Warehouses that bring shelves to their pickers need a low driverless robot. It drives under a four-legged rack, lifts it, carries it to a picking station and turns the wanted side to the picker.

Floors are indoor, dry and dusty, at 5 to 40 °C. One code tag marks each floor grid point and another the middle of each rack's underside; the robot reads both from where it stands. People may cross its path, so ISO 3691-4 applies. Racks are picked up and set down only in fenced areas.

The maker builds welded and sheet-metal handling machines. It can pay for small moulds but not for a metre-long one, and its deburring drum takes only short pieces.

| Target | Limit |
|---|---|
| Volume | 400 a year |
| Factory cost | under 14,000 euro |
| Rack | 1,000 kg, 1 m square; centre of mass up to 1.2 m high and 100 mm off the middle |
| Room under a rack | 360 mm high, 900 mm between legs both ways; keep 15 mm free above, 50 mm each side |
| Rack legs when carried | at least 30 mm off a level floor |
| Lifting; quarter turn of rack | 5 s each at most |
| Turning on the spot | under a lifted rack that stays still |
| Speed | 1.5 m/s empty; 1 m/s loaded, starting at 0.5 m/s² |
| Braking distance | 0.8 m empty, 0.5 m loaded |
| Floor | heights differ by up to 10 mm between any two wheels; ground clearance at least 30 mm |
| Shift | 8 h, half of it driving; recharge within 2 h |
| Existing docks | 48 V battery, 30 A; 30 mm power shoes 82 mm high, 58 mm either side of centre, 10 mm pilot pin between; 10 mm sideways error |
| Robot mass | 300 kg at most |
| Knocks | 300 N on a stop button, 400 N on the nose |

**Design reasoning**

**1. What a tall tonne does to a low robot**

I allow 250 kg for the robot, so 1,250 kg moves.
- Starting takes 1,250 × 0.5 = 625 N, plus about 184 N of rolling drag at 1.5 %: 809 N.
- Stopping from 1 m/s in 0.5 m is 1 m/s², or 1,250 N.
- A rack 100 mm off centre tips with 9,810 × 0.1 = 981 N m.

**2. Turning between the rack's legs**

The inner corners of the legs stand 636 mm from the rack's middle. With the drive axle 350 mm behind the middle, a nose 524 mm ahead would sweep 874 mm. I therefore put two drive wheels either side of the middle, 638 mm apart, with the turntable exactly between them. The furthest point, the bumper's corner, then sweeps 449 + 110 + 14 = 573 mm. The deck turns backwards while the robot turns, and the rack stays still.

**3. Keeping the drive wheels pressed down**

- A rigid six-wheeled frame can hang a drive wheel over a 10 mm hollow.
- Sprung drive wheels need 1,250 / 0.6 = 2.1 kN to stop a loaded robot. That is 85 % of the empty robot's weight, so its casters would hardly touch.

Instead, each side has a rocker with a drive wheel in front and a caster behind, and a cross beam on one pin carries both front casters. The frame stands on three pivots, and wheel load grows with the rack. The rocker pivot is 150 mm behind the drive wheel. With the casters trailing, the drive wheel takes 238/388 = 61 % of its rocker's load.

Rubber pads end the swing at 3°. A 10 mm difference in the worst mix, with casters swivelled inward, asks 2.7° of a rocker (10/328 plus 7.7/465) and 2.4° of the beam (10/440 plus 10/512).

The arms are 20 mm S355 plate. Each swings on a 25 mm ground C45 pin in bronze bushes; its hardening isn't specified yet.

**4. Driving**

Each wheel has a 750 W, 2.39 N m braked servo and a 20:1 right-angle gearbox: about 45 N m after losses. On a 100 mm radius, two give 900 N against the 809 N needed. Stopping asks 62 N m a wheel; the peak is 135. At 1.5 m/s the motor runs at 2,865 of 3,000 rpm. The gearbox bears 8 kN and the tyre 700 kg, against an estimated 4.2 kN at worst.

**5. Lifting round an open centre**

Both tags lie on the axis, so the cameras need the middle, which rules out one central ram or screw. A scissor with 250 mm arms starting 40 mm high would need a push of 10.2 / tan 9.2° = 63 kN.

I use four Tr30 × 6 screws on a 269 mm square, around a camera shaft with a 126 mm bore. Four motors would cost too much, so one 750 W servo drives one screw, and a central gear keeps the other three in step.
- Torque: the rack and about 40 kg of lift need 10,200 × 0.0135 × tan 12.9° = 32 N m at the screws. Through 20:1 and 90 % efficiency that is 1.8 N m, against 2.39.
- Speed: 3,000 rpm gives 15 mm/s, so 60 mm takes 4 s.
- Nuts: while lifting, the worst carries W/4 + 981/0.38, about 5.1 kN, or 4 N/mm² on 30 mm of full bronze thread.
- Holding: the 4° thread locks itself if friction stays above 0.07; the motor's brake backs it up.

Two 30 mm columns in bronze bushes keep side loads off the screws. At the turntable's rated torque each takes 295/0.34 = 870 N. The bushes stay fully engaged at both ends of the stroke.

**6. Turning a rack**

An evenly loaded rack, 100 mm off centre, has 167 + 10 = 177 kg m². Reaching 30°/s in half a second takes 185 N m. A 400 W servo, a 35:1 planetary reducer and a 7.8:1 ring mesh give 295 N m. The reducer then carries 38 of its 50 N m.

A four-point slewing ring takes the tipping moment. The deck is 15 mm aluminium, 650 mm across: 13 kg, where steel would be 37. At rest, its worst pad load of about 4.5 kN bends it to roughly 50 N/mm² beside the ring; a full stop can raise that by about two thirds. No cable reaches the deck, so it turns endlessly.

**7. A true lift on a welded frame**

Machining the whole welded frame would need a large mill. A separate 20 mm bed is faced on both sides and locates the lift's screws, guide posts and drive. It sits on eight shim packs, made up to one plane within 0.05 mm, so its screws don't bend it.

**8. Seeing, stopping and charging**

A safety scanner looks out of a low slot in the nose, above a contact bumper. It, the bumper and both stop buttons reach a safety controller on two tested channels each. Nothing looks aft, so backing is held to 0.3 m/s. That can still pin someone who crosses behind, so a second safety scanner must cover the rear before release. It is 80 mm deep and only 67 lie between battery and skirt, so the tail must grow; its place near the charging contacts has to be worked out, and it adds to the cost.

The 48 V, 40 Ah battery sits at the rear, ahead of the charging contacts. Only three leads ride on the lift. They run free for about 400 mm, with one bend of 100 mm radius, ten times the thickest lead.

**Making 400 a year**

- Base, walls, mounts and brackets: laser-cut, bent where needed. Frame and arms are welded; the base's threads and the arms' bush seats are cut afterwards.
- Rocker arms, front beam and lift bed: plasma-cut, then milled where they fit.
- Skirts, hatch and bumper rail: 2 mm sheet, cut and rolled. Long pieces have their edges brushed, as the drum can't take them.
- Top shell: pressure-formed ABS, which needs one hollow tool and a plug instead of a metre-long injection mould. The small stop dishes are moulded.
- Housings, hubs, pins, screws and nuts: turned. Gears are hobbed; the small ones are case-hardened.
- Deck: routed from plate. Pads: die-cut rubber.
- Charging contacts: copper, milled or turned, in a milled laminate block.
- Bought: motors, reducers, slewing ring, bearings, bushes, tyres, casters, battery, drivers, controller, computer, sensors.

**Assembly and service**

1. Weld the frame, machine the base's threads and dowel holes, then mask and coat it.
2. Gauge the base, make up the shims, and bolt in the bed with guide posts and lift drive.
3. Fit camera shaft, central gear, cameras and the four screw stations.
4. Build both rockers and the front beam as units; bolt their seats down and gauge the gaps at their pads.
5. Fit the gear guard. Run the nuts down on to the screws' collars, which levels them; lower the lift plate and bolt it where they stop.
6. Fit slewing ring, drivers, charging contacts and battery.
7. Fit skirts, hood, electronics tray and scanner; then shell and deck.

For service the deck comes off first. After two lamp plugs are drawn, the shell lifts off with its ring by four screws. A drive wheel drops out through the base.

**Check against the brief**

| Target | Verdict |
|---|---|
| 400 a year | Processes chosen for it; shop capacity to be confirmed |
| 1,000 kg rack | Missed at one part: in the worst full stop a front caster carries about 4.15 kN, 6 % over its 400 kg, for a second. The low 80 mm caster can't stay there: before release the front pair must be rated for at least 500 kg (4,150 / 9.81 = 423, plus 18 % for guessed masses and for brakes that answer late and must bite harder), and a taller type would need the front beam reshaped and the electronics tray above it raised. The slewing ring's moment rating is also to be confirmed |
| Room under rack | Met: 336 mm high, 24 free; 743 wide over the stop buttons, 78 free each side |
| Legs off the floor | 36 mm unloaded, against 30; the sag of tyres, deck and frame under an off-centre rack has to be worked out |
| Lifting | Met: 4 s at full speed, a little more with the ramps, of 5 allowed |
| Quarter turn | Met: about 3.5 s of 5 |
| Turning under a still rack | Met: 573 mm sweep inside 636 |
| Speeds and start | Met: 2,865 of 3,000 rpm; 900 N against 809 |
| Braking | To be tested: with the rack at its worst, the lighter drive wheel needs friction of about 0.56. A delay of 0.1 s raises that to about 0.8, as harder braking also tips load off the drive wheels. That is over the 0.6 used above, so the drivers must shift braking to the heavier wheel |
| Floor | Met as drawn: 2.7° of 3° used; clearance 36 mm against 30. The swing left is under 0.4 mm at the rockers' front pads, so the gaps at all pads must be gauged at assembly |
| 8 h shift | To be tested: 1,920 Wh allows 240 W on average |
| Recharge | To be tested: 40 Ah at 30 A is 1.3 h plus taper |
| Docks | Met by the contacts: 10 mm aside, the shoes need 50 of the contacts' 54 mm flat, and the pilot pin still touches, with only 1 mm left to the edge of its opening. The welded skirt can be off by that much, so the 32 mm opening must be widened |
| Mass | Met by estimate, 250 kg; to be weighed |
| 300 N on a stop button | Bracket met, at 95 of S235's 235 N/mm² beside its hole; skirt to be tested |
| 400 N on the nose | To be tested |
| ISO 3691-4 | Not met while the robot backs blind and the gap under the raised deck has no guard; the rest to be tested |
| Cost | Not costed, which must be done before release; the single lift motor, formed shell and cut-plate frame serve it |
| Dust, 5 to 40 °C | The slewing ring, the lift's bearings and the wheel and lift gearboxes are sealed; seals for the turning reducer and the casters must still be specified, and heat under the fanless shell is still to be calculated |
| Reading both tags | To be tested: the lenses are 124 mm from the floor and 96 from a standing rack |

The gap under the raised deck stays open. Lifting in fenced areas covers only its closing: beside the picker the deck turns with the gap open, and its flag passes a switch 2 mm away. A guard round the gap must be added.

The model still has the low 80 mm front casters, the 32 mm pilot opening and the short tail, with no rear scanner and no guard round the gap.

design.py (build123d, millimetres) builds the pieces and their assembly, and ends with product, the parts list, where each made piece names the folder of its shop programs. Its other words: bodies: what moves as one, the first standing still; joins: how the copies of a body hold; joints: a tree, each at 0 in the pose drawn; stops: copies that meet at the end of a range; couples: gears, screws, belts and cables; rolls: how it runs on the floor; cables: drawn only; order: each copy with the way it comes from, and how far; show: about six seconds of the product at work; along: threaded on before the wire is fixed; carries: the load of its use; yearly: how many are made in a year; spec: the ratings, loads, sizes and flows of such a product; drives: what moves each axis; tools: tool points with their payload. Part 1 of 5:

FILE: design.py
import math
from collections import defaultdict
from functools import cache

from build123d import *


# Rack-lifting warehouse robot, 1000 kg. x is forward, y left; the origin lies on the floor between the drive wheels.
# Frame, covers and the lift's stack keep the robot's heights, with the lift lowered.

# Body
LENGTH, WIDTH, CORNER_R = 1020, 720, 110
BOW = 12  # the ends are bowed, and leave the corners at this angle
CLEARANCE, SEAM_Z, SEAM_GAP, SHELL_TOP = 36, 201, 2, 314
DIP = [(-221, SEAM_Z), (-175, 80), (40, 80), (168, SEAM_Z)]  # the seam round the shell's tongue
DIP_R, BEVEL_W = 25, 28
BEVEL_DRAFT = 1.5  # the bevel round the tongue keeps some draft instead of leaning in
SHELL_T = 3.3  # formed from 6 mm sheet with a plug assist
SHELL_GUIDE_W, SHELL_GUIDE_Z, SHELL_GUIDE_LEAN, SHELL_GUIDE_X, SHELL_GUIDE_Y = 24, (180, 198, 214), 30, (200, -243), 90
SIDE_LEAN, SIDE_R, END_LEAN, END_R = 4, 24, 10, 100
OPENING_D, SHELL_SCREW_R = 510, 290  # under the deck
LAMP_Z, LAMP_H, LAMP_SLOTS = 222, 12, [(32, 100), (116, 154), (172, 214)]  # measured round each corner from the side
LAMP_CUTTER, LAMP_STANDOFF = 25, 6  # the slots end in the cutter's round
SKIRT_T, SKIRT_JOINT_X, SKIRT_SCREW_PITCH, SKIRT_SCREW_Z = 2, -58, 60, 57
ROLL_FLAT = 4  # a short flat between two rolled radii
SLOT_X, SLOT_Z, CHIN_Z, BUMPER_Z, BUMPER_T = 412, (88, 138), 56, (59, 83), 14
BUMPER_LEAD_Y = -70
HATCH_Y, HATCH_TOP, HATCH_SCREW_Y, HATCH_SCREW_Z = 157, 176, 146, (72, 160)
CONTACT_Y, CONTACT_Z, CONTACT_SIZE, PILOT_D = 58, 82, (56, 48, 10), 24  # the contacts allow for docking 10 mm aside
STOP_X, DISH_D, DISH_OPENING, DISH_FLOOR_D, DISH_DEEP, DISH_T = 308, 78, 88, 56, 30, 2.5
STOP_HOLE = 22.3  # IEC 60947-5-1 panel hole
STOP_BRACKET_T, STOP_BRACKET_Z = 3, (-50, 22)
BUTTON_X, BUTTON_LOBE_R, RELEASE_BUTTON = (-292, -340), 17, (240, 167)

# Frame
BASE_T, BASE_INSET, NOSE_Y, SILL_END = 12, 2.5, 165, 320
BASE_TOP = CLEARANCE + BASE_T
WALL_T, WALL_X, WALL_Y, WALL_TOP = 5, 267, 202, 290
REAR_WALL_X, REAR_WALL_T, REAR_WALL_TOP, RIB_Y, RIB_H, RIB_END = -212, 10, 230, 50, 18, 384
EAR_X, EAR_Y, EAR_W, TOP_RING_D, TOP_RING_T = 235, 180, 40, 630, 5
EAR_TOP = SHELL_TOP - SHELL_T - TOP_RING_T
WALL_PORT, SIDE_PORT, PORT_D = (-60, 240), (228, 232), 40
WHEEL_BAR = (260, 42, 5)
FOOT_T, FOOT_L, FOOT_HOLE, FOOT_X, FOOT_Y = 5, 30, 19, 215, 120
HOOD_T, HOOD_Y, HOOD_LEG_Y, HOOD_SCREW, HOOD_PORT_Z = 2, 347, 130, (398, 90), 70
GUARD_T, GUARD_X, GUARD_Y, GUARD_W, GUARD_TOP, GUARD_SCREW_X = 1.5, 113, 324, 46, 220, 127
TIE_H, TIE_HOLE = 16, 5  # cable ties hold their cable so far off the face
GUARD_TIE_X, GUARD_TIE_ROWS, MOUNT_TIES = 80, (-18, -6, 6), [(8, 24), (-10, 35)]

# Running gear
WHEEL_D, WHEEL_W, WHEEL_Y, BAND_D, HUB_D = 200, 50, 319, 150, 140  # press-on tyre 200 x 50 x 140
AXLE_Z = WHEEL_D / 2
HUB_WEB, HUB_RIM, HUB_PILOT, HUB_PILOT_L, HUB_SCREW_R = 10, 8, 44, 4, 32  # the wheel slides off its pilot and drops through the base, 3.5 clear of the wheel bar
HUB_PRESS, HUB_LIP = 0.2, 1.5  # the tyre's band is pressed on as far as the lip
CASTER_D, CASTER_W, CASTER_GAP, TRAIL = 80, 22, 6, 30
REAR_CASTER, FRONT_CASTER = (-358, 256), (345, 250)
CASTER_H, CASTER_PLATE, CASTER_HOLES, CASTER_WELL_R = 116, (100, 85, 10), (80, 60), 78
# The rated rack is 1000 kg, with its centre 1.2 m up and within 100 mm of the deck's axis. With it the robot runs at 1 m/s, starts at 0.5 m/s2 and stops at 1 m/s2.
# The frame stands on three pivots. Both rockers and the front beam swing freely between rubber pads, so that all six wheels follow the floor.
PIVOT_X, PIVOT_Z, SWING = -150, 108, 3
ARM_T, BELLY, BOSS_D, BOSS_L = 20, 36, 50, 39.6
PIN_D, BUSH_D, BUSH_FLANGE = 25, 32, (38, 4)  # ISO 4379 form F
SEAT, CHEEK, SEAT_GAP, SEAT_HOLES = (84, 80, 15), 50, 48, (66, 56)
STOP_PAD, ARM_FOOT, TOE_X, HEEL_X, BEAM_FOOT_X = (24, 50, 5), 20, 70, -100, 76  # the arms' feet lie so far from the pivot
BEAM_WEB_X, BEAM_WEB_Z, BEAM_CLAMP_X = (89, 170), -22, 132  # the beam's underside between foot and caster, from the pivot
GEARBOX, GEARBOX_Y, GEARBOX_HOLES, GEARBOX_DOWEL_X, ADAPTER_L, MOUNT_T = (110, 104, 76), 252, (76, 54), 22, 30, 10
WHEEL_RATIO = 20

# Servo motors by flange size (IEC 60072 style pilots and bolt circles)
MOTORS = {80: dict(pilot=70, circle=90, screw=6, shaft=19, key=6, shaft_l=35, flange=10, stator=92, brake=34, encoder=24),
          60: dict(pilot=50, circle=70, screw=5, shaft=14, key=5, shaft_l=30, flange=8, stator=78, brake=28, encoder=20)}

# Lift
STROKE, OVERRUN = 60, 2
BED, BED_T, BED_NOTCH, BED_LEDGE, BED_SCREW_X, BED_SCREW_Y, BED_DOWEL_X = (380, 394), 20, (-110, 85), 168, (170, 60), 185, 110  # faced from 25 mm plate
BED_CHAMFER = 1  # round the outline and at the pilots' mouths, on both faces
SHIM = (30, 35, 1.5)  # a pack under each of the bed's screws, drawn at its mean thickness
BED_Z = BASE_TOP + SHIM[2]
BED_TOP = BED_Z + BED_T
LIFT_MODULE, CENTRAL_TEETH, SCREW_TEETH, LIFT_PINION_TEETH, LIFT_RATIO = 2.5, 104, 48, 24, 10
BACKLASH = 0.12
STATION_R = LIFT_MODULE * (CENTRAL_TEETH + SCREW_TEETH) / 2
STATION_ANGLES, LIFT_PINION_ANGLE = (45, 135, 225, 315), -20
GEAR_Z = (172, 194)
THREAD_D, LEAD, THREAD_DEPTH, THREAD_ROOT = 30, 6, 3.5, 2  # ISO 2904 Tr30x6
SCREW_Z, COLLAR_D, COLLAR_TOP, RELIEF_L, JOURNAL_D, LOCK_NUT_D = (44, 306), 35, 204, 9, 25, 20
TAPER_D, TAPER_T, TAPER_CUP, TAPER_Z = 47, 15, 11.5, (71, 143)  # ISO 355 32005; the heights of the cups' backs
HOUSING_D, HOUSING_FLANGE_D, HOUSING_PILOT_D, HOUSING_SCREW_R, HOUSING_TOP, FLANGE_T = 62, 88, 56, 37.5, 168, 10
SEAL_D, SEAL_W = 30, 7
NUT_D, NUT_FLANGE_D, NUT_FLANGE_T, NUT_BORE, NUT_SCREW_R, NUT_HOLES = 46, 72, 12, 37, 29, 12
NUT_THREAD_Z = (COLLAR_TOP + OVERRUN, SCREW_Z[1] - STROKE - OVERRUN)
NUT_MOUTH = 32  # both ends of the thread are countersunk past its root, so that it leaves no feather edge
STOP_WASHER_D, STOP_WASHER_T = COLLAR_D, 6
CAP_TOP, CAP_T, CAP_FLANGE_T, CAP_NIPPLE_Z, CAP_VENT = 317, 2.5, 3, 302, (2.5, 310)
RING_BEARING = (150, 190, 20)  # ISO 15 61830
SHAFT_BORE, SHAFT_PILOT_D, SHAFT_SCREW_R, BRIDGE_SCREW_R, BRIDGE_T, RETAINER_SCREW_R = 126, 140, 88, 69, 4, 104
BRIDGE_Z = GEAR_Z[0] + RING_BEARING[2]
LIFT_BOX, LIFT_BOX_H, LIFT_BOX_PILOT, LIFT_BOX_HOLES, LIFT_SHAFT_D, LIFT_INPUT_Z, LIFT_HUB_Z = 76, 88, 30, 56, 20, 114, 160
PLATE_Z = (272, 284)
PLATE_OUTLINE = [(236, 45), (160, 178), (30, 196), (-30, 196), (-160, 178), (-210, 120)]
COLUMN_D, COLUMN_Y, COLUMN_Z, COLUMN_SPIGOT, COLUMN_SCREW = 30, 170, (160, PLATE_Z[1] - 1), 20, 10
POST_D, POST_TOP, POST_PILOT_D, POST_SCREW_R, POST_BORE, POST_FLOOR, POST_VENT = 52, 262, 16, 18, 32, 154, 4
GUIDE_BUSH, GUIDE_FLANGE = (COLUMN_D, 38, 40), (46, 4)  # ISO 4379 form F
GEAR_GUARD_T, GEAR_GUARD_X, GEAR_GUARD_Z, GEAR_GUARD_GAP, GEAR_GUARD_SCREW = 2, 205, 199, 3, (90, 214)
FLAG_Y, FLAG_BOTTOM, FLAG_SCREW_X, LIFT_SWITCH_Z, SWITCH_GAP = 28, 221, (203, 219), (221, 277), 2  # the flag's lower edge works both switches

# Turntable
DECK_D, DECK_Z = 650, (319, 334)
TURN_MODULE, RING_TEETH, TURN_PINION_TEETH, TURN_RATIO = 2, 156, 20, 35
TURN_PINION_BACKLASH = 0.03  # the pinion's share; the ring's teeth bring their own
TURN_X = -TURN_MODULE * (RING_TEETH + TURN_PINION_TEETH) / 2
RING_BORE, RING_BALL_D, RING_INNER_D, RING_SCREW_R, DECK_SCREW_R = 190, 250, 246, 106, 141
RING_SEAT_D = RING_INNER_D + 2  # the dowels locate the ring, and its seat's rim stands clear
RING_Z, RING_TEETH_Z, TURN_HUB_Z, TURN_BOX_L = (283, 313), (289, 311), 278, 85
TURN_SHAFT_D, PINION_GUARD_T, PINION_GUARD_Y, PINION_GUARD_SCREW_Y = 16, 2, 28, 12
PAD_R, PAD_ANGLE, PAD_T, PAD_SUNK = (190, 305), 70, 3, 1
WINDOW_D, WINDOW_T, ZERO_R, ZERO_ANGLE, DECK_FLAG, DECK_FLAG_PITCH = 130, 4, 225, 150, (20, 50, 4), 32
HOIST_R, HOIST_THREAD = 280, 10  # for DIN 580 eye bolts, by which the robot is lifted

# The three leads that ride on the lift
# They run free for 400 mm, from a clamp under the lift plate, between two fences and round the left front nut, to a clamp on the gear guard.
LOOP_LEADS = {"motor": (10, 0), "encoder": (6, 12), "input 1": (4, 21)}  # by the driver's socket: diameter, and distance inside the outermost lead
LOOP_X, LOOP_Y, LOOP_R = (-128, 237), 49, 100  # the outermost lead: x of its two clamps, y of its straight, and its bend of ten diameters
CLAMP_X, CLAMP_T, CLAMP_CAP, CLAMP_SCREW_X, CLAMP_GRIP = (-19, 37), 12, 10, (-12, 30), 0.4  # the grooves are so much smaller than their leads
GEAR_GUARD_TOP = GEAR_GUARD_Z + GEAR_GUARD_T
CLAMP_H = (PLATE_Z[0] - GEAR_GUARD_TOP) / 2  # with the lift down the leads lie level
FENCE_X, FENCE_Y, FENCE_L, FENCE_H, FENCE_FOOT, FENCE_T = 118, (39, 80), 36, 63, 18, 2
PLUG_GLAND, PLUG_SLOT = 14, (26, 71)  # the slot lets the turning motor through the gear guard with its plugs on
CLINCH_HOLE, CLINCH_D, CLINCH_H, CLINCH_SHANK = 6.4, 8.7, 2, 0.9  # M5

# Electrics
BATTERY, BATTERY_X, STRAP_PITCH, STRAP_W, STRAP_SCREW_Y, TRAY_T = (210, 320, 235), -336, 110, 30, 174, 2
BATTERY_PLAY, BATTERY_PAD, PAD_SQUEEZED = 1, (24, 30, 4), 2.8
CHARGE_BLOCK, CHARGE_BLOCK_X, CHARGE_EAR, CHARGE_SCREW_Y, CHARGE_FILLET, CONTACT_SUNK = (32, 188, 72), -464, (26, 15), 108, 6.5, 3
CONTACT_SLEEVE_D, CONTACT_SLEEVE_PROUD = 12, 0.5
DRIVER, DRIVER_X, DRIVER_Z, DRIVER_HOLES = (140, 80, 35), 125, 245, (130, 60)
TRAY_Z, SHELF_T, TRAY_END, TRAY_Y, TRAY_SCREW_Z, TRAY_POST, TRAY_PORT = 180, 4, 452, (-315, 262), 197, (442, 85), (298, -70)
TRAY_UNITS = {"Computer": ((365, -175), [(x, y) for x in (-62, 62) for y in (-55, 55)]), "Converter": ((362, 100), [(-62, 0), (62, 0)]),
              "Distribution block": ((375, 162), [(-52, 0), (52, 0)]), "Contactor": ((318, 222), [(-35, 0), (35, 0)]),
              "Fuse holder": ((405, 222), [(-38, 0), (38, 0)]), "Safety controller": ((345, -280), [(-57, 0), (57, 0)])}
BOARD, BOARD_AT, BOARD_HOLES, BOARD_POST = (100, 140, 1.6), (368, -15), (90, 130), 10
BOARD_PLUGS = {"controller": (0, 0), **{name: (x, y) for x, row in (
    (-43, {"24 V": 52, "contactor": 37, "left stop": 22, "start": 7, "release": -8, "drivers": -25, "right stop": -42}),
    (43, {"left lamps": 52, "right lamps": 41, "light ring": 30, "service": 19, "scanner": 3, "bumper": -15, "computer": -32})) for name, y in row.items()}}
LIGHT_D, LIGHT_BORE, LIGHT_POST_R, LIGHT_POST, LIGHT_PLUG_X, CAMERA_SCREW, BRIDGE_PORT_R = 112, 40, 49, 50, 48, 26, 48
SCANNER, SCANNER_HOLES, SCANNER_THREAD = (80, 80, 95), 60, 9  # the compact class of PL d scanners; its beam runs 67 above its foot, in the slot
SCANNER_X, SCANNER_BASE, SCANNER_SCREW_Y, SCANNER_DOWEL_X, SCANNER_GAP = 462, (80, 126, 6), 52, 24, 3  # it lifts out through notches in floor, hood and tray
SPEAKER_Y, SPEAKER_HOLES, SERVICE_Y, SERVICE_HOLE = -150, 33, 150, 16.2
LAMP_PLUG_Z, LAMP_CLIP_X, LAMP_CLIP_Y, CLIP_H = 280, (150, 320), 305, 6

# Screws: coarse pitch, clearance hole, and (head diameter, head height, key) for each standard
PITCH = {3: 0.5, 4: 0.7, 5: 0.8, 6: 1, 8: 1.25, 10: 1.5}
CLEAR = {3: 3.4, 4: 4.5, 5: 5.5, 6: 6.6, 8: 9, 10: 11}
CAP_HEAD = {3: (5.5, 3, 2.5), 4: (7, 4, 3), 5: (8.5, 5, 4), 6: (10, 6, 5), 8: (13, 8, 6), 10: (16, 10, 8)}
BUTTON_HEAD = {3: (5.7, 1.65, 2), 4: (7.6, 2.2, 2.5), 5: (9.5, 2.75, 3)}
SMALL_KEY = {4: 2.5, 5: 3, 6: 4, 8: 5}
DOWEL_D, DOWEL_L, DOWEL_SEAT, DOWEL_SLIP = 8, 16, 7.98, 8.1  # ISO 2338 m6: pressed in a P7 hole, and free in the piece that comes off
DOWEL_SLOT = 10  # the far dowel of each pair in the slewing ring stands in a slot this long, which points at the near one
EDGE_BREAK = 0.5  # on the edges of deck and camera shaft that a hand meets
KEY_FIT = 0.02  # DIN 6885 keys are pressed into a P9 keyway
SWITCH_THREAD = (12, 1)
WASHERS = {"Washer M6": (6.4, 12, 1.6), "Spring washer M6": (6.4, 14, 1.5), "Thick washer M10": (10.5, 25, 4)}  # bore, diameter, thickness
UP, DOWN = (0, 0, 1), (0, 0, -1)
ON, UNDER = (Align.CENTER, Align.CENTER, Align.MIN), (Align.CENTER, Align.CENTER, Align.MAX)


def sind(a):
    return math.sin(math.radians(a))


def cosd(a):
    return math.cos(math.radians(a))


def tand(a):
    return math.tan(math.radians(a))


def polar(r, a, x=0, y=0):
    return x + r * cosd(a), y + r * sind(a)


def circle(r, count, start=0, x=0, y=0):
    return [polar(r, start + 360 * k / count, x, y) for k in range(count)]


def grid(dx, dy, x=0, y=0):
    return [(x + i * dx / 2, y + j * dy / 2) for i, j in ((1, 1), (-1, 1), (-1, -1), (1, -1))]


def pair(x, y):
    return [(x, y), (x, -y)]


def level(z, down=False):
    return Plane((0, 0, z), (1, 0, 0), DOWN if down else UP)


def facing(angle, distance=0, x=0, y=0, z=0):
    """An upright plane that looks toward this compass angle; its own y is up."""
    return Plane((*polar(distance, angle, x, y), z), (-sind(angle), cosd(angle), 0), (cosd(angle), sind(angle), 0))


def from_below(points):
    """The same places, on a level that looks down."""
    return [(x, -y) for x, y in points]


def spot(place, *point):
    return tuple((place * Pos(*point)).position)


def bow_radius(flat=ROLL_FLAT):
    return (WIDTH / 2 - CORNER_R - flat * cosd(BOW)) / sind(BOW) + CORNER_R


BOW_R = bow_radius()
BOW_X = LENGTH / 2 - BOW_R  # the centre of the front's bow
CORNER_X = BOW_X + (BOW_R - CORNER_R) * cosd(BOW) - ROLL_FLAT * sind(BOW)


def bow_angle(y):
    return math.degrees(math.asin(y / BOW_R))


def on_bow(y, inset=0, rear=False):
    """The plane that touches the skirt's bowed end, y from the middle."""
    return facing(180 * rear + bow_angle(y), BOW_R - inset, -BOW_X if rear else BOW_X)


def standing(plane):
    """A place on the base plate, with its x pointing out through this upright plane."""
    return Location(Plane((plane.origin.X, plane.origin.Y, BASE_TOP), plane.z_dir, UP))


# Where things stand
STATIONS = [polar(STATION_R, a) for a in STATION_ANGLES]
LIFT_PINION_AT = polar(LIFT_MODULE * (SCREW_TEETH + LIFT_PINION_TEETH) / 2, LIFT_PINION_ANGLE, *STATIONS[0])
SEATS = {"left rocker": Pos(PIVOT_X, REAR_CASTER[1], BASE_TOP), "right rocker": Pos(PIVOT_X, -REAR_CASTER[1], BASE_TOP),
         "front beam": Pos(FRONT_CASTER[0], 0, BASE_TOP) * Rot(0, 0, 90)}
SEAT_DOWELS = [(SEAT_HOLES[0] / 2, 0), (-SEAT_HOLES[0] / 2, 0)]
STOP_PADS = {name: [Pos(x, 0) for x in ((TOE_X, HEEL_X) if "rocker" in name else (BEAM_FOOT_X, -BEAM_FOOT_X))] for name in SEATS}
GEARBOX_DOWELS = [(s * GEARBOX_DOWEL_X, s * GEARBOX_HOLES[1] / 2) for s in (1, -1)]
BED_SCREWS, BED_DOWELS = [p for x in BED_SCREW_X for p in grid(2 * x, 2 * BED_SCREW_Y)], [(s * BED_DOWEL_X, s * BED_SCREW_Y) for s in (1, -1)]
COLUMNS, LIFT_BOX_SCREWS = pair(0, COLUMN_Y), grid(LIFT_BOX_HOLES, LIFT_BOX_HOLES, *LIFT_PINION_AT)
POST_SCREWS = [p for at in COLUMNS for p in circle(POST_SCREW_R, 4, 45, *at)]
GEAR_NIPPLE = polar(LIFT_MODULE * LIFT_PINION_TEETH / 2, -60, *LIFT_PINION_AT)
SCANNER_DOWELS = [(s * SCANNER_DOWEL_X, s * SCANNER_SCREW_Y) for s in (1, -1)]
BASE_DOWELS = [spot(seat, *p)[:2] for seat in SEATS.values() for p in SEAT_DOWELS] + [(SCANNER_X + x, y) for x, y in SCANNER_DOWELS] + BED_DOWELS
SIDE_FEET = lambda x: [standing(facing(a, WIDTH / 2 - SKIRT_T, x)) for a in (90, 270)]
FRONT_FEET = SIDE_FEET(FOOT_X) + [standing(on_bow(y, SKIRT_T + 0.1)) for y in (FOOT_Y, -FOOT_Y)]
REAR_FEET = SIDE_FEET(-FOOT_X)
HATCH_POSTS = [standing(on_bow(y, SKIRT_T + 0.2, True)) for y in (HATCH_SCREW_Y, -HATCH_SCREW_Y)]
SHELL_GUIDES = {front: [facing(a, WIDTH / 2 - SKIRT_T, SHELL_GUIDE_X[not front]) for a in (90, 270)] + [on_bow(s * SHELL_GUIDE_Y, SKIRT_T + 0.1, not front) for s in (1, -1)]
                for front in (True, False)}
FOOT_SCREWS = [spot(foot, -FOOT_HOLE, 0)[:2] for foot in FRONT_FEET + REAR_FEET + HATCH_POSTS]
SKIRT_SCREW_X = (SKIRT_JOINT_X + SKIRT_SCREW_PITCH / 2, SKIRT_JOINT_X - SKIRT_SCREW_PITCH / 2)
HOUSING_SCREWS = [p for at in STATIONS for p in circle(HOUSING_SCREW_R, 4, 0, *at)]
NUT_SCREWS = [p for at in STATIONS for p in circle(NUT_SCREW_R, 4, 0, *at)]
SHAFT_SCREWS, BRIDGE_SCREWS, RETAINER_SCREWS = circle(SHAFT_SCREW_R, 6, 30), circle(BRIDGE_SCREW_R, 4), circle(RETAINER_SCREW_R, 6)
RING_SCREWS, RING_DOWELS = circle(RING_SCREW_R, 8, 22.5), circle(RING_SCREW_R, 2, 90)
DECK_SCREWS, DECK_DOWELS = circle(DECK_SCREW_R, 8, 22.5), circle(DECK_SCREW_R, 2, 90)
ZERO_AT, DECK_FLAG_HOLES, HOIST_HOLES = polar(ZERO_R, ZERO_ANGLE), pair(0, DECK_FLAG_PITCH / 2), circle(HOIST_R, 4)
DECK_FLAG_SCREWS = circle(DECK_FLAG_PITCH / 2, 2, ZERO_ANGLE + 90, *ZERO_AT)
CLAMP_SCREWS = [(x, 0) for x in CLAMP_SCREW_X]
CLAMPS = {"lift": Location(Plane((LOOP_X[0], LOOP_Y, PLATE_Z[0]), (0, 1, 0), DOWN)), "frame": Pos(LOOP_X[1], LOOP_Y + LOOP_R + CLAMP_T / 2, GEAR_GUARD_TOP) * Rot(0, 0, 180)}
CLAMP_THREADS = {body: [spot(at, *p)[:2] for p in CLAMP_SCREWS] for body, at in CLAMPS.items()}
TURN_BOX_SCREWS = circle(MOTORS[60]["circle"] / 2, 4, 45, TURN_X)
EAR_SCREWS, SHELL_SCREWS = grid(2 * EAR_X, 2 * EAR_Y), circle(SHELL_SCREW_R, 8, 22.5)
GUARD_SCREWS, STRAP_SCREWS = grid(2 * GUARD_SCREW_X, 2 * GUARD_Y), grid(STRAP_PITCH, 2 * STRAP_SCREW_Y, BATTERY_X)
CHARGE_SCREWS = pair(CHARGE_BLOCK_X - CHARGE_BLOCK[0] / 2, CHARGE_SCREW_Y)
PINION_GUARD_SCREWS = [(s * PINION_GUARD_SCREW_Y, sum(PLATE_Z) / 2) for s in (1, -1)]
DRIVER_SCREWS = [p for x in (DRIVER_X, -DRIVER_X) for p in grid(*DRIVER_HOLES, x, DRIVER_Z)]
GEAR_GUARD_SCREWS = [(s * GEAR_GUARD_SCREW[0], GEAR_GUARD_SCREW[1]) for s in (1, -1)]
WALL_PEGS = [(0, LAMP_PLUG_Z)]
CONTACT_SCREWS = [(0, 14), (0, -14)]
BOARD_POSTS = grid(*BOARD_HOLES) + circle(30, 2)
TRAY_POSTS = [(BOARD_AT[0] + x, BOARD_AT[1] + y) for x, y in BOARD_POSTS]
TRAY_SCREWS = [(y, TRAY_SCREW_Z) for y in (-150, 0, 150)]
LIGHT_POSTS, BRIDGE_PORTS = circle(LIGHT_POST_R, 4, 45), [polar(BRIDGE_PORT_R, a) for a in (0, 270)]


# ---------------------------------------------------------------- features that many pieces share

def holes(points, d, depth, plane):
    """Holes that go down from a plane."""
    with Locations(plane), Locations(*points):
        Cylinder(d / 2, depth, align=UNDER, mode=Mode.SUBTRACT)


def countersunk(points, screw, depth, plane):
    """Clearance holes with the 90 degree seat of an ISO 10642 head."""
    holes(points, CLEAR[screw], depth, plane)
    with Locations(plane), Locations(*points):
        Cone(screw / 2, 1.12 * screw, 0.62 * screw, align=UNDER, mode=Mode.SUBTRACT)


def blind_threads(points, screw, depth, plane):
    """Tapped holes, drilled three pitches past the thread."""
    holes(points, screw, depth, plane)
    holes(points, round(screw - PITCH[screw], 1), depth + 3 * PITCH[screw], plane)


def dowel_slot(near, far):
    with BuildSketch() as slot:
        with Locations(far):
            SlotOverall(DOWEL_SLOT, DOWEL_SLIP, math.degrees(math.atan2(far[1] - near[1], far[0] - near[0])))
    return slot.sketch


def hole_and_slot(dowels, depth, plane):
    """Takes a pair of dowels whose distance scatters: the hole locates, and the slot only keeps the piece from turning."""
    holes(dowels[:1], DOWEL_SLIP, depth, plane)
    extrude(plane * dowel_slot(*dowels), -depth, mode=Mode.SUBTRACT)


def section(profile):
    """The half section of a round piece, from (radius, height) corners."""
    with BuildSketch(Plane.XZ) as half:
        Polygon(*profile, align=None)
    return half.sketch


def turned(profile):
    with BuildPart() as piece:
        revolve(section(profile), Axis.Z)
    return piece.part


def grooves(rows):
    for r, z0, z1 in rows:
        revolve(section(grid(10, z1 - z0, r + 5, (z0 + z1) / 2)), Axis.Z, mode=Mode.SUBTRACT)


def sleeve(bore, d, z0, z1, edge=0.5):
    """The profile of a plain ring with broken edges."""
    a, b = bore / 2, d / 2
    return [(a + edge, z0), (b - edge, z0), (b, z0 + edge), (b, z1 - edge), (b - edge, z1), (a + edge, z1), (a, z1 - edge), (a, z0 + edge)]


def bent(points, t):
    """The section of a strip along this centre line, bent with an inside radius of its thickness."""
    with BuildSketch() as strip:
        with BuildLine():
            FilletPolyline(*points, radius=1.5 * t)
        trace(line_width=t)
    return strip.sketch


def rounded(points, radius):
    with BuildSketch() as outline:
        Polygon(*points, align=None)
        fillet(outline.vertices(), radius)
    return outline.sketch


def window(x, y, w, h, radius):
    return rounded(grid(w, h, x, y), radius)


def teeth(module, count, backlash=BACKLASH):
    """A 20 degree involute wheel with a tooth on +x."""
    pitch = module * count / 2
    base, root, tip = pitch * cosd(20), pitch - 1.25 * module, pitch + module
    involute = lambda r: math.degrees(math.sqrt(max(r / base, 1) ** 2 - 1) - math.acos(min(base / r, 1)))
    half = lambda r: 90 / count - math.degrees(backlash / 2 / pitch) + involute(pitch) - involute(r)
    low = max(base, root + 0.25 * module)
    flank = [(r, half(r)) for r in (low, (low + tip) / 2, tip)]
    foot = min(half(low) + math.degrees(0.2 * module / root), 170 / count)
    edges = []
    for k in range(count):
        at = lambda r, a: (*polar(r, 360 * k / count + a), 0)
        edges += [Edge.make_line(at(root, -foot), at(low, -half(low))), Edge.make_three_point_arc(*[at(r, -a) for r, a in flank]),
                  Edge.make_line(at(tip, -half(tip)), at(tip, half(tip))), Edge.make_three_point_arc(*[at(r, a) for r, a in flank[::-1]]),
                  Edge.make_line(at(low, half(low)), at(root, foot)), Edge.make_line(at(root, foot), at(root, 360 / count - foot))]
    return Face(Wire(edges))


def tooth_gaps(module, count, z, backlash=BACKLASH):
    """What the hob takes from a blank."""
    wheel = teeth(module, count, backlash)
    return Solid.extrude(Face(Wire.make_circle(module * (count / 2 + 2)), [wheel.outer_wire()]).moved(Pos(0, 0, z[0])), (0, 0, z[1] - z[0]))


def in_mesh(count, other_count, other_turn, direction):
    """How far a wheel is turned to mesh with another, from which it lies in this direction."""
    return direction + 180 - 180 / count + (direction - other_turn) * other_count / count


def hub_keyway(bore, width):
    """DIN 6885: how far the floor of a hub's keyway lies from the axis."""
    return bore / 2 + {5: 2.3, 6: 2.8, 8: 3.3}[width]


def keyway(bore, width, z):
    with Locations((0, 0, z[0])):
        Box(hub_keyway(bore, width), width, z[1] - z[0], align=(Align.MIN, Align.CENTER, Align.MIN), mode=Mode.SUBTRACT)


@cache
def thread_turn(inside):
    """One turn of the Tr30x6 groove, which starts on +x at z = 0."""
    floor = THREAD_D / 2 + 0.5 if inside else THREAD_D / 2 - THREAD_DEPTH
    depth = THREAD_DEPTH + 0.5
    mouth, wide = floor - depth if inside else floor + depth, THREAD_ROOT / 2 + depth * tand(15)
    with BuildPart() as turn:
        with BuildLine() as path:
            Helix(LEAD, LEAD, THREAD_D / 2 - LEAD / 4)
        sweep(section([(floor, -THREAD_ROOT / 2), (mouth, -wide), (mouth, wide), (floor, THREAD_ROOT / 2)]), path.line, is_frenet=True)
    return turn.part


def plan(inset=0, end_inset=None, z=0, flat=ROLL_FLAT):
    """The body's outline from above, drawn in by inset along the sides and by end_inset at the ends."""
    r, bow_r, cy = CORNER_R - inset, bow_radius(flat) - inset, WIDTH / 2 - CORNER_R
    nose = LENGTH / 2 - (inset if end_inset is None else end_inset)
    bow_end = polar(bow_r, BOW, nose - bow_r)
    cx = bow_end[0] - flat * sind(BOW) - r * cosd(BOW)
    corner = [polar(r, a, cx, cy) for a in (BOW, 45, 90)]
    edges = []
    for s in (1, -1):
        at = lambda p, side=1: (s * p[0], s * side * p[1], z)
        edges.append(Edge.make_three_point_arc(*[at(p, -1) for p in corner[::-1]]))
        edges += [Edge.make_line(at(corner[0], -1), at(bow_end, -1))] if flat else []
        edges.append(Edge.make_three_point_arc(at(bow_end, -1), at((nose, 0)), at(bow_end)))
        edges += [Edge.make_line(at(bow_end), at(corner[0]))] if flat else []
        edges.append(Edge.make_three_point_arc(*[at(p) for p in corner]))
        edges.append(Edge.make_line(at(corner[2]), at((-cx, cy + r))))
    return Wire(edges)


def band(outer, inner, z0, z1):
    """A wall between two insets of the body's outline."""
    return Solid.extrude(Face(plan(outer, z=z0), [plan(inner, z=z0)]), (0, 0, z1 - z0))


def prism(points, z0, z1):
    return Solid.extrude(Face(Wire.make_polygon([(x, y, z0) for x, y in points])), (0, 0, z1 - z0))


def front_fan(z0, z1):
    """The front from corner to corner, with ends square to the skirt."""
    centre = (CORNER_X, WIDTH / 2 - CORNER_R)
    far = polar(2 * CORNER_R, math.degrees(math.acos((SLOT_X - CORNER_X) / (CORNER_R - SKIRT_T))), *centre)
    left = [centre, far, (LENGTH, far[1])]
    return prism(left + [(x, -y) for x, y in left[::-1]], z0, z1)


def rear_fan(y, z0, z1):
    """The middle of the rear, y to each side, with ends square to the skirt."""
    return prism([polar(BOW_R + r, 180 + s * bow_angle(y), -BOW_X) for r, s in ((-20, 1), (20, 1), (20, -1), (-20, -1))], z0, z1)


def seam(grow):
    """All that lies above the seam, seen from the side, grown by so much."""
    with BuildSketch(Plane.XZ) as above:
        Polygon((-LENGTH, SEAM_Z), *DIP, (LENGTH, SEAM_Z), (LENGTH, 2 * SHELL_TOP), (-LENGTH, 2 * SHELL_TOP), align=None)
        fillet([v for v in above.vertices() if abs(v.X) < LENGTH / 2], DIP_R)
        offset(amount=grow)
    return above.sketch


def side(left, inset=0):
    """The plane of the skirt's left or right side."""
    return facing(90 if left else 270, WIDTH / 2 - inset)


def on_side(left, x, z):
    return (-x if left else x), z


# ---------------------------------------------------------------- covers
# The cut edges of skirts, hatch, rail, hood, slot floor and base plate are brushed to R0.3 in the flat; they are drawn square

def rolled_in(z, lean, radius, wall):
    """How far the shell has come in at height z: it leans from the seam, then rolls over into the top."""
    centre_z = SHELL_TOP - radius
    if z <= centre_z + (radius - wall) * sind(lean):
        return (z - SEAM_Z) * tand(lean) + wall / cosd(lean)
    return (centre_z - SEAM_Z) * tand(lean) + radius / cosd(lean) - math.sqrt((radius - wall) ** 2 - (z - centre_z) ** 2)


def shell_section(z, wall, at=None):
    return plan(rolled_in(z, SIDE_LEAN, SIDE_R, wall), rolled_in(z, END_LEAN, END_R, wall), at or z, 0)


def shell_wall(wall, z0, z1):
    return Solid.make_loft([shell_section(z, wall) for z in (z0, z1)], ruled=True)


def tongue_field():
    """The lower edge of the tongue's flat field, from rear to front, as (x, z); the bevel lies below it."""
    top, low = SEAM_Z - 5, DIP[1][1] + BEVEL_W
    inside = lambda a, b, z, way: (a[0] + (b[0] - a[0]) * (z - a[1]) / (b[1] - a[1]) + way * BEVEL_W * math.dist(a, b) / (a[1] - b[1]), z)
    return [(-LENGTH, top), inside(*DIP[:2], top, 1), inside(*DIP[:2], low, 1), inside(*DIP[:1:-1], low, -1), inside(*DIP[:1:-1], top, -1), (LENGTH, top)]


def bevel_y(field_z, z, wall):
    """How far out the bevel lies at height z, under a point of the field's edge."""
    return WIDTH / 2 - rolled_in(field_z, SIDE_LEAN, SIDE_R, wall) + (field_z - z) * tand(BEVEL_DRAFT)


@cache
def shell_body(wall=0, bottom=70):
    """The shell as a solid; with wall, the room inside it."""
    heights = [SHELL_TOP - END_R + (END_R - wall) * sind(a) for a in range(END_LEAN, 87, 4)]
    dome = [shell_section(z, wall) for z in heights[:-1]] + [shell_section(heights[-1], wall, SHELL_TOP - wall)]
    with BuildPart() as bevels:
        with BuildSketch():
            Polygon(*[(x, bevel_y(z, 0, wall)) for x, z in tongue_field()], (LENGTH, WIDTH), (-LENGTH, WIDTH), align=None)
        extrude(amount=SEAM_Z, dir=(0, -sind(BEVEL_DRAFT), cosd(BEVEL_DRAFT)))
        mirror(about=Plane.XZ)
    with BuildPart() as body:
        add(shell_wall(wall, bottom, heights[0]))
        add(bevels.part, mode=Mode.SUBTRACT)
        add(Solid.make_loft(dome))
    return body.part


def lamp_paths():
    """The middle line of each lamp slot, as start, middle and end; it runs just outside the shell."""
    rim = shell_section(LAMP_Z, -LAMP_STANDOFF)
    slots = [[rim.position_at(s / rim.length) for s in (a + 9, (a + b) / 2, b - 9)] for a, b in LAMP_SLOTS]
    return [[(i * p.X, j * p.Y) for p in slot] for i, j in grid(2, 2) for slot in slots]


SHELL_NOTCHES = {True: [(STOP_X, DISH_OPENING / 2), *[(x, BUTTON_LOBE_R + SEAM_GAP) for x in BUTTON_X]], False: [(-STOP_X, DISH_OPENING / 2)]}


@cache
def make_shell():
    with BuildPart() as shell:
        add(shell_body())
        add(shell_body(SHELL_T, 60), mode=Mode.SUBTRACT)
        extrude(seam(-SEAM_GAP / 2), WIDTH, both=True, mode=Mode.INTERSECT)
        for left, notches in SHELL_NOTCHES.items():
            for x, r in notches:
                holes([on_side(left, x, SEAM_Z)], 2 * r, 30, side(left, -10))
        with BuildSketch(level(LAMP_Z - LAMP_H / 2)):
            for path in lamp_paths():
                SlotArc(Edge.make_three_point_arc(*path), LAMP_CUTTER)
        extrude(amount=LAMP_H, mode=Mode.SUBTRACT)
        holes([(0, 0)], OPENING_D, 10, level(SHELL_TOP + 1))
        holes(SHELL_SCREWS, 6, 10, level(SHELL_TOP + 1))
        holes(EAR_SCREWS, 12, 10, level(SHELL_TOP + 1))
    return shell.part


def skirt(front):
    way = 1 if front else -1
    with BuildPart() as half:
        add(band(0, SKIRT_T, CLEARANCE, SEAM_Z))
        extrude(seam(SEAM_GAP / 2), WIDTH, both=True, mode=Mode.SUBTRACT)
        split(bisect_by=Plane((SKIRT_JOINT_X + way / 2, 0, 0), z_dir=(way, 0, 0)))
        holes([on_side(front, way * STOP_X, SEAM_Z)], DISH_OPENING, SKIRT_T, side(front))
        for left in (True, False):
            holes([on_side(left, SKIRT_SCREW_X[not front], SKIRT_SCREW_Z)], CLEAR[5], SKIRT_T, side(left))
    return half.part


@cache
def make_front_skirt():
    with BuildPart() as half:
        add(skirt(True))
        add(front_fan(0, SLOT_Z[1]), mode=Mode.SUBTRACT)
        holes([on_side(True, *RELEASE_BUTTON)], 16.2, SKIRT_T, side(True))
    return half.part


@cache
def make_bumper_rail():
    """Closes the front skirt under the scanner's slot."""
    with BuildPart() as rail:
        add(band(0, SKIRT_T, CHIN_Z, SLOT_Z[0]))
        add(front_fan(0, SEAM_Z), mode=Mode.INTERSECT)
        holes([(0, sum(BUMPER_Z) / 2)], 10, 5, on_bow(BUMPER_LEAD_Y, -1))
    return rail.part


@cache
def make_rear_skirt():
    buttons = [on_side(True, x, SEAM_Z) for x in BUTTON_X]
    with BuildPart() as half:
        add(skirt(False))
        add(rear_fan(HATCH_Y + 1, 0, HATCH_TOP + 1), mode=Mode.SUBTRACT)
        with Locations(side(True)), Locations(*buttons):
            Cylinder(BUTTON_LOBE_R, SKIRT_T, align=UNDER)
        holes(buttons, 22.2, SKIRT_T, side(True))
    return half.part


@cache
def make_charge_hatch():
    with BuildPart() as hatch:
        add(band(0, SKIRT_T, CLEARANCE, HATCH_TOP))
        add(rear_fan(HATCH_Y, 0, SEAM_Z), mode=Mode.INTERSECT)
        for s in (1, -1):
            extrude(on_bow(s * CONTACT_Y, 0, True) * window(0, CONTACT_Z, CONTACT_SIZE[0] + 8, CONTACT_SIZE[1] + 8, 5), 5, both=True, mode=Mode.SUBTRACT)
            holes([(0, z) for z in HATCH_SCREW_Z], CLEAR[5], 5, on_bow(s * HATCH_SCREW_Y, -1, True))
        holes([(0, CONTACT_Z)], PILOT_D + 8, 5, on_bow(0, -1, True))
    return hatch.part


def angle_foot(width, height):
    with BuildPart() as foot:
        extrude(Plane.XZ * bent([(-FOOT_T / 2, height), (-FOOT_T / 2, FOOT_T / 2), (-FOOT_L, FOOT_T / 2)], FOOT_T), width / 2, both=True)
        holes([(-FOOT_HOLE, 0)], CLEAR[5], FOOT_T, level(FOOT_T))
    return foot.part


@cache
def make_skirt_foot():
    return angle_foot(30, 36)


@cache
def make_hatch_post():
    with BuildPart() as post:
        add(angle_foot(44, HATCH_TOP + 14 - BASE_TOP))
        holes([(0, z - BASE_TOP) for z in HATCH_SCREW_Z], 5, FOOT_T, facing(0))
    return post.part


@cache
def make_shell_guide():
    """A tab inside the skirt's edge, on whose slope the shell's edge finds its seat; z points out through the skirt."""
    t, (low, knee, top) = SKIRT_T, SHELL_GUIDE_Z
    line = [(low, -t / 2), (knee, -t / 2), (top, -t / 2 - (top - knee) * tand(SHELL_GUIDE_LEAN))]
    with BuildPart() as guide:
        extrude(Plane.YZ * bent(line, t), SHELL_GUIDE_W / 2, both=True)
    return guide.part


@cache
def make_stop_bracket():
    """A bridge behind the dish, welded inside the skirt; its origin is the stop button's axis on the skirt's face."""
    t, (low, high) = STOP_BRACKET_T, STOP_BRACKET_Z
    half = [(DISH_OPENING / 2 + 2 + t / 2, -SKIRT_T), (DISH_OPENING / 2 + 2 + t / 2, -DISH_DEEP - t / 2)]
    with BuildPart() as bracket:
        extrude(Plane.XZ.offset(-high) * bent(half + [(-x, z) for x, z in half[::-1]], t), high - low)
        with Locations((0, -SEAM_GAP, 0)):  # above the seam the legs keep clear of the shell
            Box(2 * DISH_D, 2 * high, 8, align=(Align.CENTER, Align.MIN, Align.MAX), mode=Mode.SUBTRACT)
        holes([(0, 0)], STOP_HOLE, t, level(-DISH_DEEP))
    return bracket.part


DISH = [(STOP_HOLE / 2, -DISH_DEEP), (DISH_FLOOR_D / 2, -DISH_DEEP), (DISH_D / 2, -2), (DISH_D / 2, 0), (DISH_D / 2 - 3.5, 0),
        (DISH_FLOOR_D / 2 - 1.5, DISH_T - DISH_DEEP), (STOP_HOLE / 2, DISH_T - DISH_DEEP)]


@cache
def make_stop_dish():
    with BuildPart() as dish:
        revolve(section(DISH), Axis.Z)
        bends = [e for e in dish.edges().filter_by(GeomType.CIRCLE) if abs(e.radius - DISH_FLOOR_D / 2) < 2]
        for edge in bends:
            fillet(edge, 2 if edge.center().Z > -DISH_DEEP + 1 else 2 + DISH_T)
    return dish.part


def slot_plate(z, back):
    """The part of the body's outline that lies ahead of the scanner slot's back wall."""
    with BuildSketch(level(z)) as plate:
        add(Face(plan(SKIRT_T + 1)))
        with Locations((back, 0)):
            Rectangle(LENGTH, 2 * HOOD_Y, align=(Align.MIN, Align.CENTER), mode=Mode.INTERSECT)
    return plate.sketch


def scanner_notch():
    """The way up for the scanner on its base; it is open to the front."""
    w, h = [size + 2 * SCANNER_GAP for size in SCANNER_BASE[:2]]
    return window(SCANNER_X + w / 2, 0, 2 * w, h, 6)


@cache
def make_scanner_hood():
    t, x = HOOD_T, SLOT_X - HOOD_T / 2
    with BuildPart() as hood:
        line = [(HOOD_SCREW[0] - 8, BASE_TOP + t / 2), (x, BASE_TOP + t / 2), (x, SLOT_Z[1] + t / 2), (SLOT_X + 6, SLOT_Z[1] + t / 2)]
        extrude(Plane.XZ * bent(line, t), HOOD_Y, both=True)
        extrude(slot_plate(SLOT_Z[1], SLOT_X + 6), t)
        for s in (1, -1):  # room for the casters to swing
            extrude(facing(0, SLOT_X + 1) * window(s * (HOOD_LEG_Y + 150), SLOT_Z[0] - 54, 300, 100, 6), -40, mode=Mode.SUBTRACT)
        extrude(level(SLOT_Z[1]) * scanner_notch(), t, mode=Mode.SUBTRACT)
        extrude(level(BASE_TOP) * window(HOOD_SCREW[0] - 8, 0, 24, SEAT[0] + 12, 4), t, mode=Mode.SUBTRACT)  # it goes in past the front beam's seat
        holes([(SERVICE_Y, sum(SLOT_Z) / 2)], SERVICE_HOLE, t, facing(0, SLOT_X))
        holes(pair(*HOOD_SCREW), CLEAR[5], t, level(BASE_TOP + t))
        holes(pair(*TRAY_POST), CLEAR[4], t, level(SLOT_Z[1] + t))
        holes([(BUMPER_LEAD_Y, HOOD_PORT_Z)], 20, t, facing(0, SLOT_X))
        holes([(SPEAKER_Y, sum(SLOT_Z) / 2), *circle(9, 6, 0, SPEAKER_Y, sum(SLOT_Z) / 2)], 6, t, facing(0, SLOT_X))
        holes(grid(SPEAKER_HOLES, SPEAKER_HOLES, SPEAKER_Y, sum(SLOT_Z) / 2), CLEAR[3], t, facing(0, SLOT_X))
    return hood.part


@cache
def make_slot_floor():
    with BuildPart() as floor:
        extrude(slot_plate(SLOT_Z[0] - HOOD_T, SLOT_X), HOOD_T)
        extrude(level(SLOT_Z[0]) * scanner_notch(), -HOOD_T, mode=Mode.SUBTRACT)
    return floor.part


@cache
def make_wheel_guard():
    t, top = GUARD_T, GUARD_TOP - BASE_TOP
    half = [(GUARD_SCREW_X + 9, t / 2), (GUARD_X, t / 2), (GUARD_X, top)]
    with BuildPart() as guard:
        extrude(Plane.XZ * bent(half + [(-x, z) for x, z in half[::-1]], t), GUARD_W / 2, both=True)
        holes(circle(GUARD_SCREW_X, 2), CLEAR[5], t, level(t))
        holes([(s * GUARD_TIE_X, y) for s in (1, -1) for y in GUARD_TIE_ROWS], TIE_HOLE, t, level(top + t / 2))
    return guard.part


# ---------------------------------------------------------------- frame

SEAT_SCREWS = [spot(seat, *p)[:2] for seat in SEATS.values() for p in grid(*SEAT_HOLES)]
BASE_THREADS = {8: SEAT_SCREWS + BED_SCREWS, 6: CHARGE_SCREWS, 5: FOOT_SCREWS + GUARD_SCREWS + STRAP_SCREWS + pair(*HOOD_SCREW) + pair(SCANNER_X, SCANNER_SCREW_Y)}


@cache
def make_base_plate():
    face, (x, y) = level(BASE_TOP), BED_NOTCH
    half = [(BED_LEDGE, BED_LEDGE), (-BED_LEDGE, BED_LEDGE), (-BED_LEDGE, y + 12), (x + 12, y + 12)]
    with BuildPart() as base:
        with BuildSketch(face):
            add(Face(plan(BASE_INSET)))
            add(rounded(half + [(u, -v) for u, v in half[::-1]], 15), mode=Mode.SUBTRACT)  # the lift's bed covers this
            with Locations(*pair(*REAR_CASTER), *pair(*FRONT_CASTER)):
                Circle(CASTER_WELL_R, mode=Mode.SUBTRACT)
            for s in (1, -1):
                add(window(SILL_END + 150, s * (NOSE_Y + 150), 300, 300, 20), mode=Mode.SUBTRACT)
                add(window(0, s * (WHEEL_Y + 20), WHEEL_D + 6, 100, 10), mode=Mode.SUBTRACT)
                add(window(94, s * GEARBOX_Y, 312, 86, 8), mode=Mode.SUBTRACT)  # gearbox and motor dip in here, and touch nothing
                add(window(BATTERY_X, s * 70, 150, 110, 20), mode=Mode.SUBTRACT)
        extrude(amount=-BASE_T)
        holes(LIFT_BOX_SCREWS, 15, BASE_T, face)
        holes(BASE_DOWELS, DOWEL_SEAT, BASE_T, face)
        for screw, points in BASE_THREADS.items():
            holes(points, screw, BASE_T, face)
    return base.part

@cache
def make_side_wall():
    face, y = facing(90, WALL_Y + WALL_T), WALL_Y + WALL_T / 2
    with BuildPart() as wall:
        with BuildSketch(face):
            with Locations((0, BASE_TOP)):
                Rectangle(2 * WALL_X, WALL_TOP - BASE_TOP, align=(Align.CENTER, Align.MIN))
        extrude(amount=-WALL_T)
        for x in (EAR_X, -EAR_X):
            ear = bent([(y, WALL_TOP), (y, EAR_TOP - WALL_T / 2), (EAR_Y - 12, EAR_TOP - WALL_T / 2)], WALL_T)
            extrude(facing(0, x) * ear, EAR_W / 2, both=True)
        holes([(s * SIDE_PORT[0], SIDE_PORT[1]) for s in (1, -1)], PORT_D, WALL_T, face)
        holes(WALL_PEGS, TIE_HOLE, WALL_T, face)
        holes(EAR_SCREWS[:2], 5, WALL_T, level(EAR_TOP))
        holes(DRIVER_SCREWS + GEAR_GUARD_SCREWS, 4, WALL_T, face)
    return wall.part


def cross_wall(face, top, t):
    with BuildPart() as wall:
        with BuildSketch(face):
            with Locations((0, BASE_TOP)):
                Rectangle(2 * WALL_Y, top - BASE_TOP, align=(Align.CENTER, Align.MIN))
        extrude(amount=-t)
    return wall.part


@cache
def make_front_wall():
    face = facing(0, WALL_X)
    with BuildPart() as wall:
        add(cross_wall(face, WALL_TOP, WALL_T))
        holes([WALL_PORT], PORT_D, WALL_T, face)
        holes([(FLAG_Y, z) for z in LIFT_SWITCH_Z], SWITCH_THREAD[0], WALL_T, face)
        holes(TRAY_SCREWS, 5, WALL_T, face)
    return wall.part


@cache
def make_rear_wall():
    """The cross member just behind the rockers' seats."""
    return cross_wall(facing(0, REAR_WALL_X), REAR_WALL_TOP, REAR_WALL_T)


@cache
def make_nose_rib():
    run = RIB_END - WALL_X
    with BuildPart() as rib:
        with BuildSketch():
            Polygon((0, 0), (run, 0), (run, RIB_H), (58, RIB_H), (10, 90), (0, 90), align=None)
            fillet(vertices().sort_by_distance((58, RIB_H))[0], 15)
        extrude(amount=WALL_T)
    return rib.part


@cache
def make_wheel_bar():
    """Bridges the wheel's slot in the base, takes the screws of both skirts, and backs the shell's tongue; either side may face out."""
    with BuildPart() as bar:
        Box(*WHEEL_BAR, align=(Align.CENTER, Align.MIN, Align.MAX))
        holes([(s * x, SKIRT_SCREW_Z - BASE_TOP) for x in SKIRT_SCREW_X for s in (1, -1)], 5, WHEEL_BAR[2], level(0))
    return bar.part


@cache
def make_top_ring():
    face = level(TOP_RING_T)
    with BuildPart() as ring:
        Cylinder(TOP_RING_D / 2, TOP_RING_T, align=ON)
        holes([(0, 0)], OPENING_D + 4, TOP_RING_T, face)
        holes(EAR_SCREWS, CLEAR[5], TOP_RING_T, face)
        holes(SHELL_SCREWS, 5, TOP_RING_T, face)
    return ring.part


# ---------------------------------------------------------------- running gear

PIN_Z = PIVOT_Z - BASE_TOP
MOUNT_Z = AXLE_Z + GEARBOX[1] / 2
ARM_REAR_Z = CASTER_H + CASTER_PLATE[2] - PIVOT_Z  # the arms' underside over the casters, from the pivot
ARM_FRONT_Z = MOUNT_Z + MOUNT_T - PIVOT_Z
ARM_RUN = REAR_CASTER[0] - PIVOT_X


def arm_foot(x):
    """The corners of an arm's foot, which lies flat on its pad at the end of the swing."""
    return [(u, abs(u) * tand(SWING) - (PIN_Z - STOP_PAD[2]) / cosd(SWING)) for u in (x - ARM_FOOT / 2, x + ARM_FOOT / 2)]


ROCKER = [*arm_foot(HEEL_X), (-SEAT[0] / 2 - 10, -BELLY), (SEAT[0] / 2 + 10, -BELLY), *arm_foot(TOE_X), (-PIVOT_X - 66, ARM_FRONT_Z), (52 - PIVOT_X, ARM_FRONT_Z),
          (52 - PIVOT_X, 96), (-PIVOT_X - 80, 96), (-10, 54), (ARM_RUN - 24, 54), (ARM_RUN - 24, ARM_REAR_Z), (ARM_RUN + 58, ARM_REAR_Z)]
BEAM_HALF = [(RIB_Y + 12, -BELLY), *arm_foot(BEAM_FOOT_X), *[(x, BEAM_WEB_Z) for x in BEAM_WEB_X], (FRONT_CASTER[1] - 62, ARM_REAR_Z),
             (FRONT_CASTER[1] + 24, ARM_REAR_Z), (FRONT_CASTER[1] + 24, 46)]
BEAM = BEAM_HALF + [(-x, z) for x, z in BEAM_HALF[::-1]]
BEAM_CLAMPS = circle(BEAM_CLAMP_X, 2)  # screws hold the blank on the mill through these


def arm(outline):
    """A swinging arm about its pivot."""
    with BuildPart() as plate:
        with BuildSketch():
            Polygon(*outline, align=None)
            feet = vertices().filter_by_position(Axis.Y, -PIN_Z, -BELLY - 1)
            fillet([v for v in vertices() if v not in feet], 10)
            fillet(feet, 3)
        extrude(amount=ARM_T / 2, both=True)
        Hole(BOSS_D / 2)
    return plate.part


@cache
def make_rocker_arm():
    return arm(ROCKER)


@cache
def make_front_beam():
    with BuildPart() as beam:
        add(arm(BEAM))
        holes(BEAM_CLAMPS, CLEAR[6], ARM_T, level(ARM_T / 2))
    return beam.part


BOSS = sleeve(BUSH_D, BOSS_D - 0.1, -BOSS_L / 2, BOSS_L / 2, 1)


@cache
def make_pivot_boss():
    return turned(BOSS)


@cache
def make_gearbox_mount():
    with BuildPart() as plate:
        extrude(window(0, 0, GEARBOX_HOLES[0] + 28, GEARBOX_HOLES[1] + 28, 8), MOUNT_T)
        holes(grid(*GEARBOX_HOLES), CLEAR[8], MOUNT_T, level(MOUNT_T))
        holes(GEARBOX_DOWELS, DOWEL_SEAT, MOUNT_T, level(MOUNT_T))
        holes(MOUNT_TIES, TIE_HOLE, MOUNT_T, level(MOUNT_T))
    return plate.part


@cache
def make_caster_mount():
    w, h, t = CASTER_PLATE
    with BuildPart() as plate:
        extrude(window(0, 0, w + 8, h + 3, 12), t)
        holes(grid(*CASTER_HOLES), 8, t, level(t))
    return plate.part


SEAT_H = PIN_Z + CHEEK / 2
SET_SCREW_Y = (SEAT[1] + SEAT_GAP) / 4


@cache
def make_pivot_seat():
    w, d, t = SEAT
    with BuildPart() as seat:
        extrude(window(0, 0, w, d, 4), t)
        Box(CHEEK, d, SEAT_H, align=ON)
        with Locations((0, 0, t)):
            Box(w, SEAT_GAP, SEAT_H, align=ON, mode=Mode.SUBTRACT)
        holes([(0, PIN_Z)], PIN_D, d, facing(90, d / 2))
        holes([(0, SET_SCREW_Y)], 6, CHEEK / 2, level(SEAT_H))
        holes(grid(*SEAT_HOLES), CLEAR[8], t, level(t))
        holes(SEAT_DOWELS, DOWEL_SLIP, t, level(t))
    return seat.part


PIN_R, CLIP_GROOVE = PIN_D / 2 - 0.02, (23.9, 1.3)  # f7 shank; DIN 471 groove
PIN = [(0, -SEAT[1] - 5), (PIN_R - 1, -SEAT[1] - 5), (PIN_R, -SEAT[1] - 4), (PIN_R, 0), (16, 0), (16, 3.5), (15.5, 4), (0, 4)]
CLIP_Z = -SEAT[1] - 0.1
PIN_GROOVES = [(CLIP_GROOVE[0] / 2, CLIP_Z - CLIP_GROOVE[1], CLIP_Z), (PIN_D / 2 - 0.3, -2, 0)]  # radius, from, to: for the circlip and the grinding wheel


@cache
def make_pivot_pin():
    with BuildPart() as pin:
        revolve(section(PIN), Axis.Z)
        grooves(PIN_GROOVES)
    return pin.part


@cache
def make_stop_pad():
    with BuildPart() as pad:
        extrude(window(0, 0, *STOP_PAD[:2], 3), STOP_PAD[2])
    return pad.part


HUB_R, DISH_R, HUB_END = (HUB_D + HUB_PRESS) / 2, HUB_D / 2 - HUB_RIM, WHEEL_W + HUB_LIP
HUB = [(HUB_PILOT / 2 + 0.5, 0), (HUB_R - 0.8, 0), (HUB_R, 3), (HUB_R, WHEEL_W), (BAND_D / 2 - 2, WHEEL_W), (BAND_D / 2 - 2, HUB_END), (DISH_R + 1, HUB_END), (DISH_R, HUB_END - 1),
       (DISH_R, HUB_WEB + 3), (DISH_R - 3, HUB_WEB), (HUB_PILOT / 2, HUB_WEB), (HUB_PILOT / 2, 0.5)]
HUB_SCREWS = circle(HUB_SCREW_R, 6, 30)


@cache
def make_wheel_hub():
    with BuildPart() as hub:
        revolve(section(HUB), Axis.Z)
        holes(HUB_SCREWS, CLEAR[8], WHEEL_W, level(WHEEL_W))
    return hub.part


# ---------------------------------------------------------------- lift

BED_PILOTS = [((0, 0), SHAFT_PILOT_D), *[(at, HOUSING_PILOT_D) for at in STATIONS], (LIFT_PINION_AT, LIFT_BOX_PILOT), *[(at, POST_PILOT_D) for at in COLUMNS]]


@cache
def make_lift_bed():
    """Carries the whole lift on one machined face. It touches the welded base only through its eight shim packs, so its screws don't bend it."""
    face, under, (x, y), (notch_x, notch_y) = level(BED_TOP), level(BED_Z, True), [size / 2 for size in BED], BED_NOTCH
    nose, left, right = WALL_X - 2 * WALL_T, LIFT_PINION_AT[1] + LIFT_BOX / 2 + 6, LIFT_PINION_AT[1] - LIFT_BOX / 2 - 6
    outline = [(x, -y), (x, right), (nose, right), (nose, left), (x, left), (x, y), (-x, y), (-x, notch_y), (notch_x, notch_y), (notch_x, -notch_y), (-x, -notch_y), (-x, -y)]
    with BuildPart() as bed:
        extrude(face * rounded(outline, 10), -BED_T)
        for at, d in BED_PILOTS:
            holes([at], d, BED_T, face)
        chamfer(bed.faces().filter_by(Plane.XY).edges(), BED_CHAMFER)
        holes(BED_SCREWS, CLEAR[8], BED_T, face)
        holes(BED_DOWELS, DOWEL_SLIP, BED_T, face)
        holes(HOUSING_SCREWS + SHAFT_SCREWS, 6, BED_T, face)
        countersunk(from_below(LIFT_BOX_SCREWS), 6, BED_T, under)
        countersunk(POST_SCREWS, 8, BED_T, under)
    return bed.part
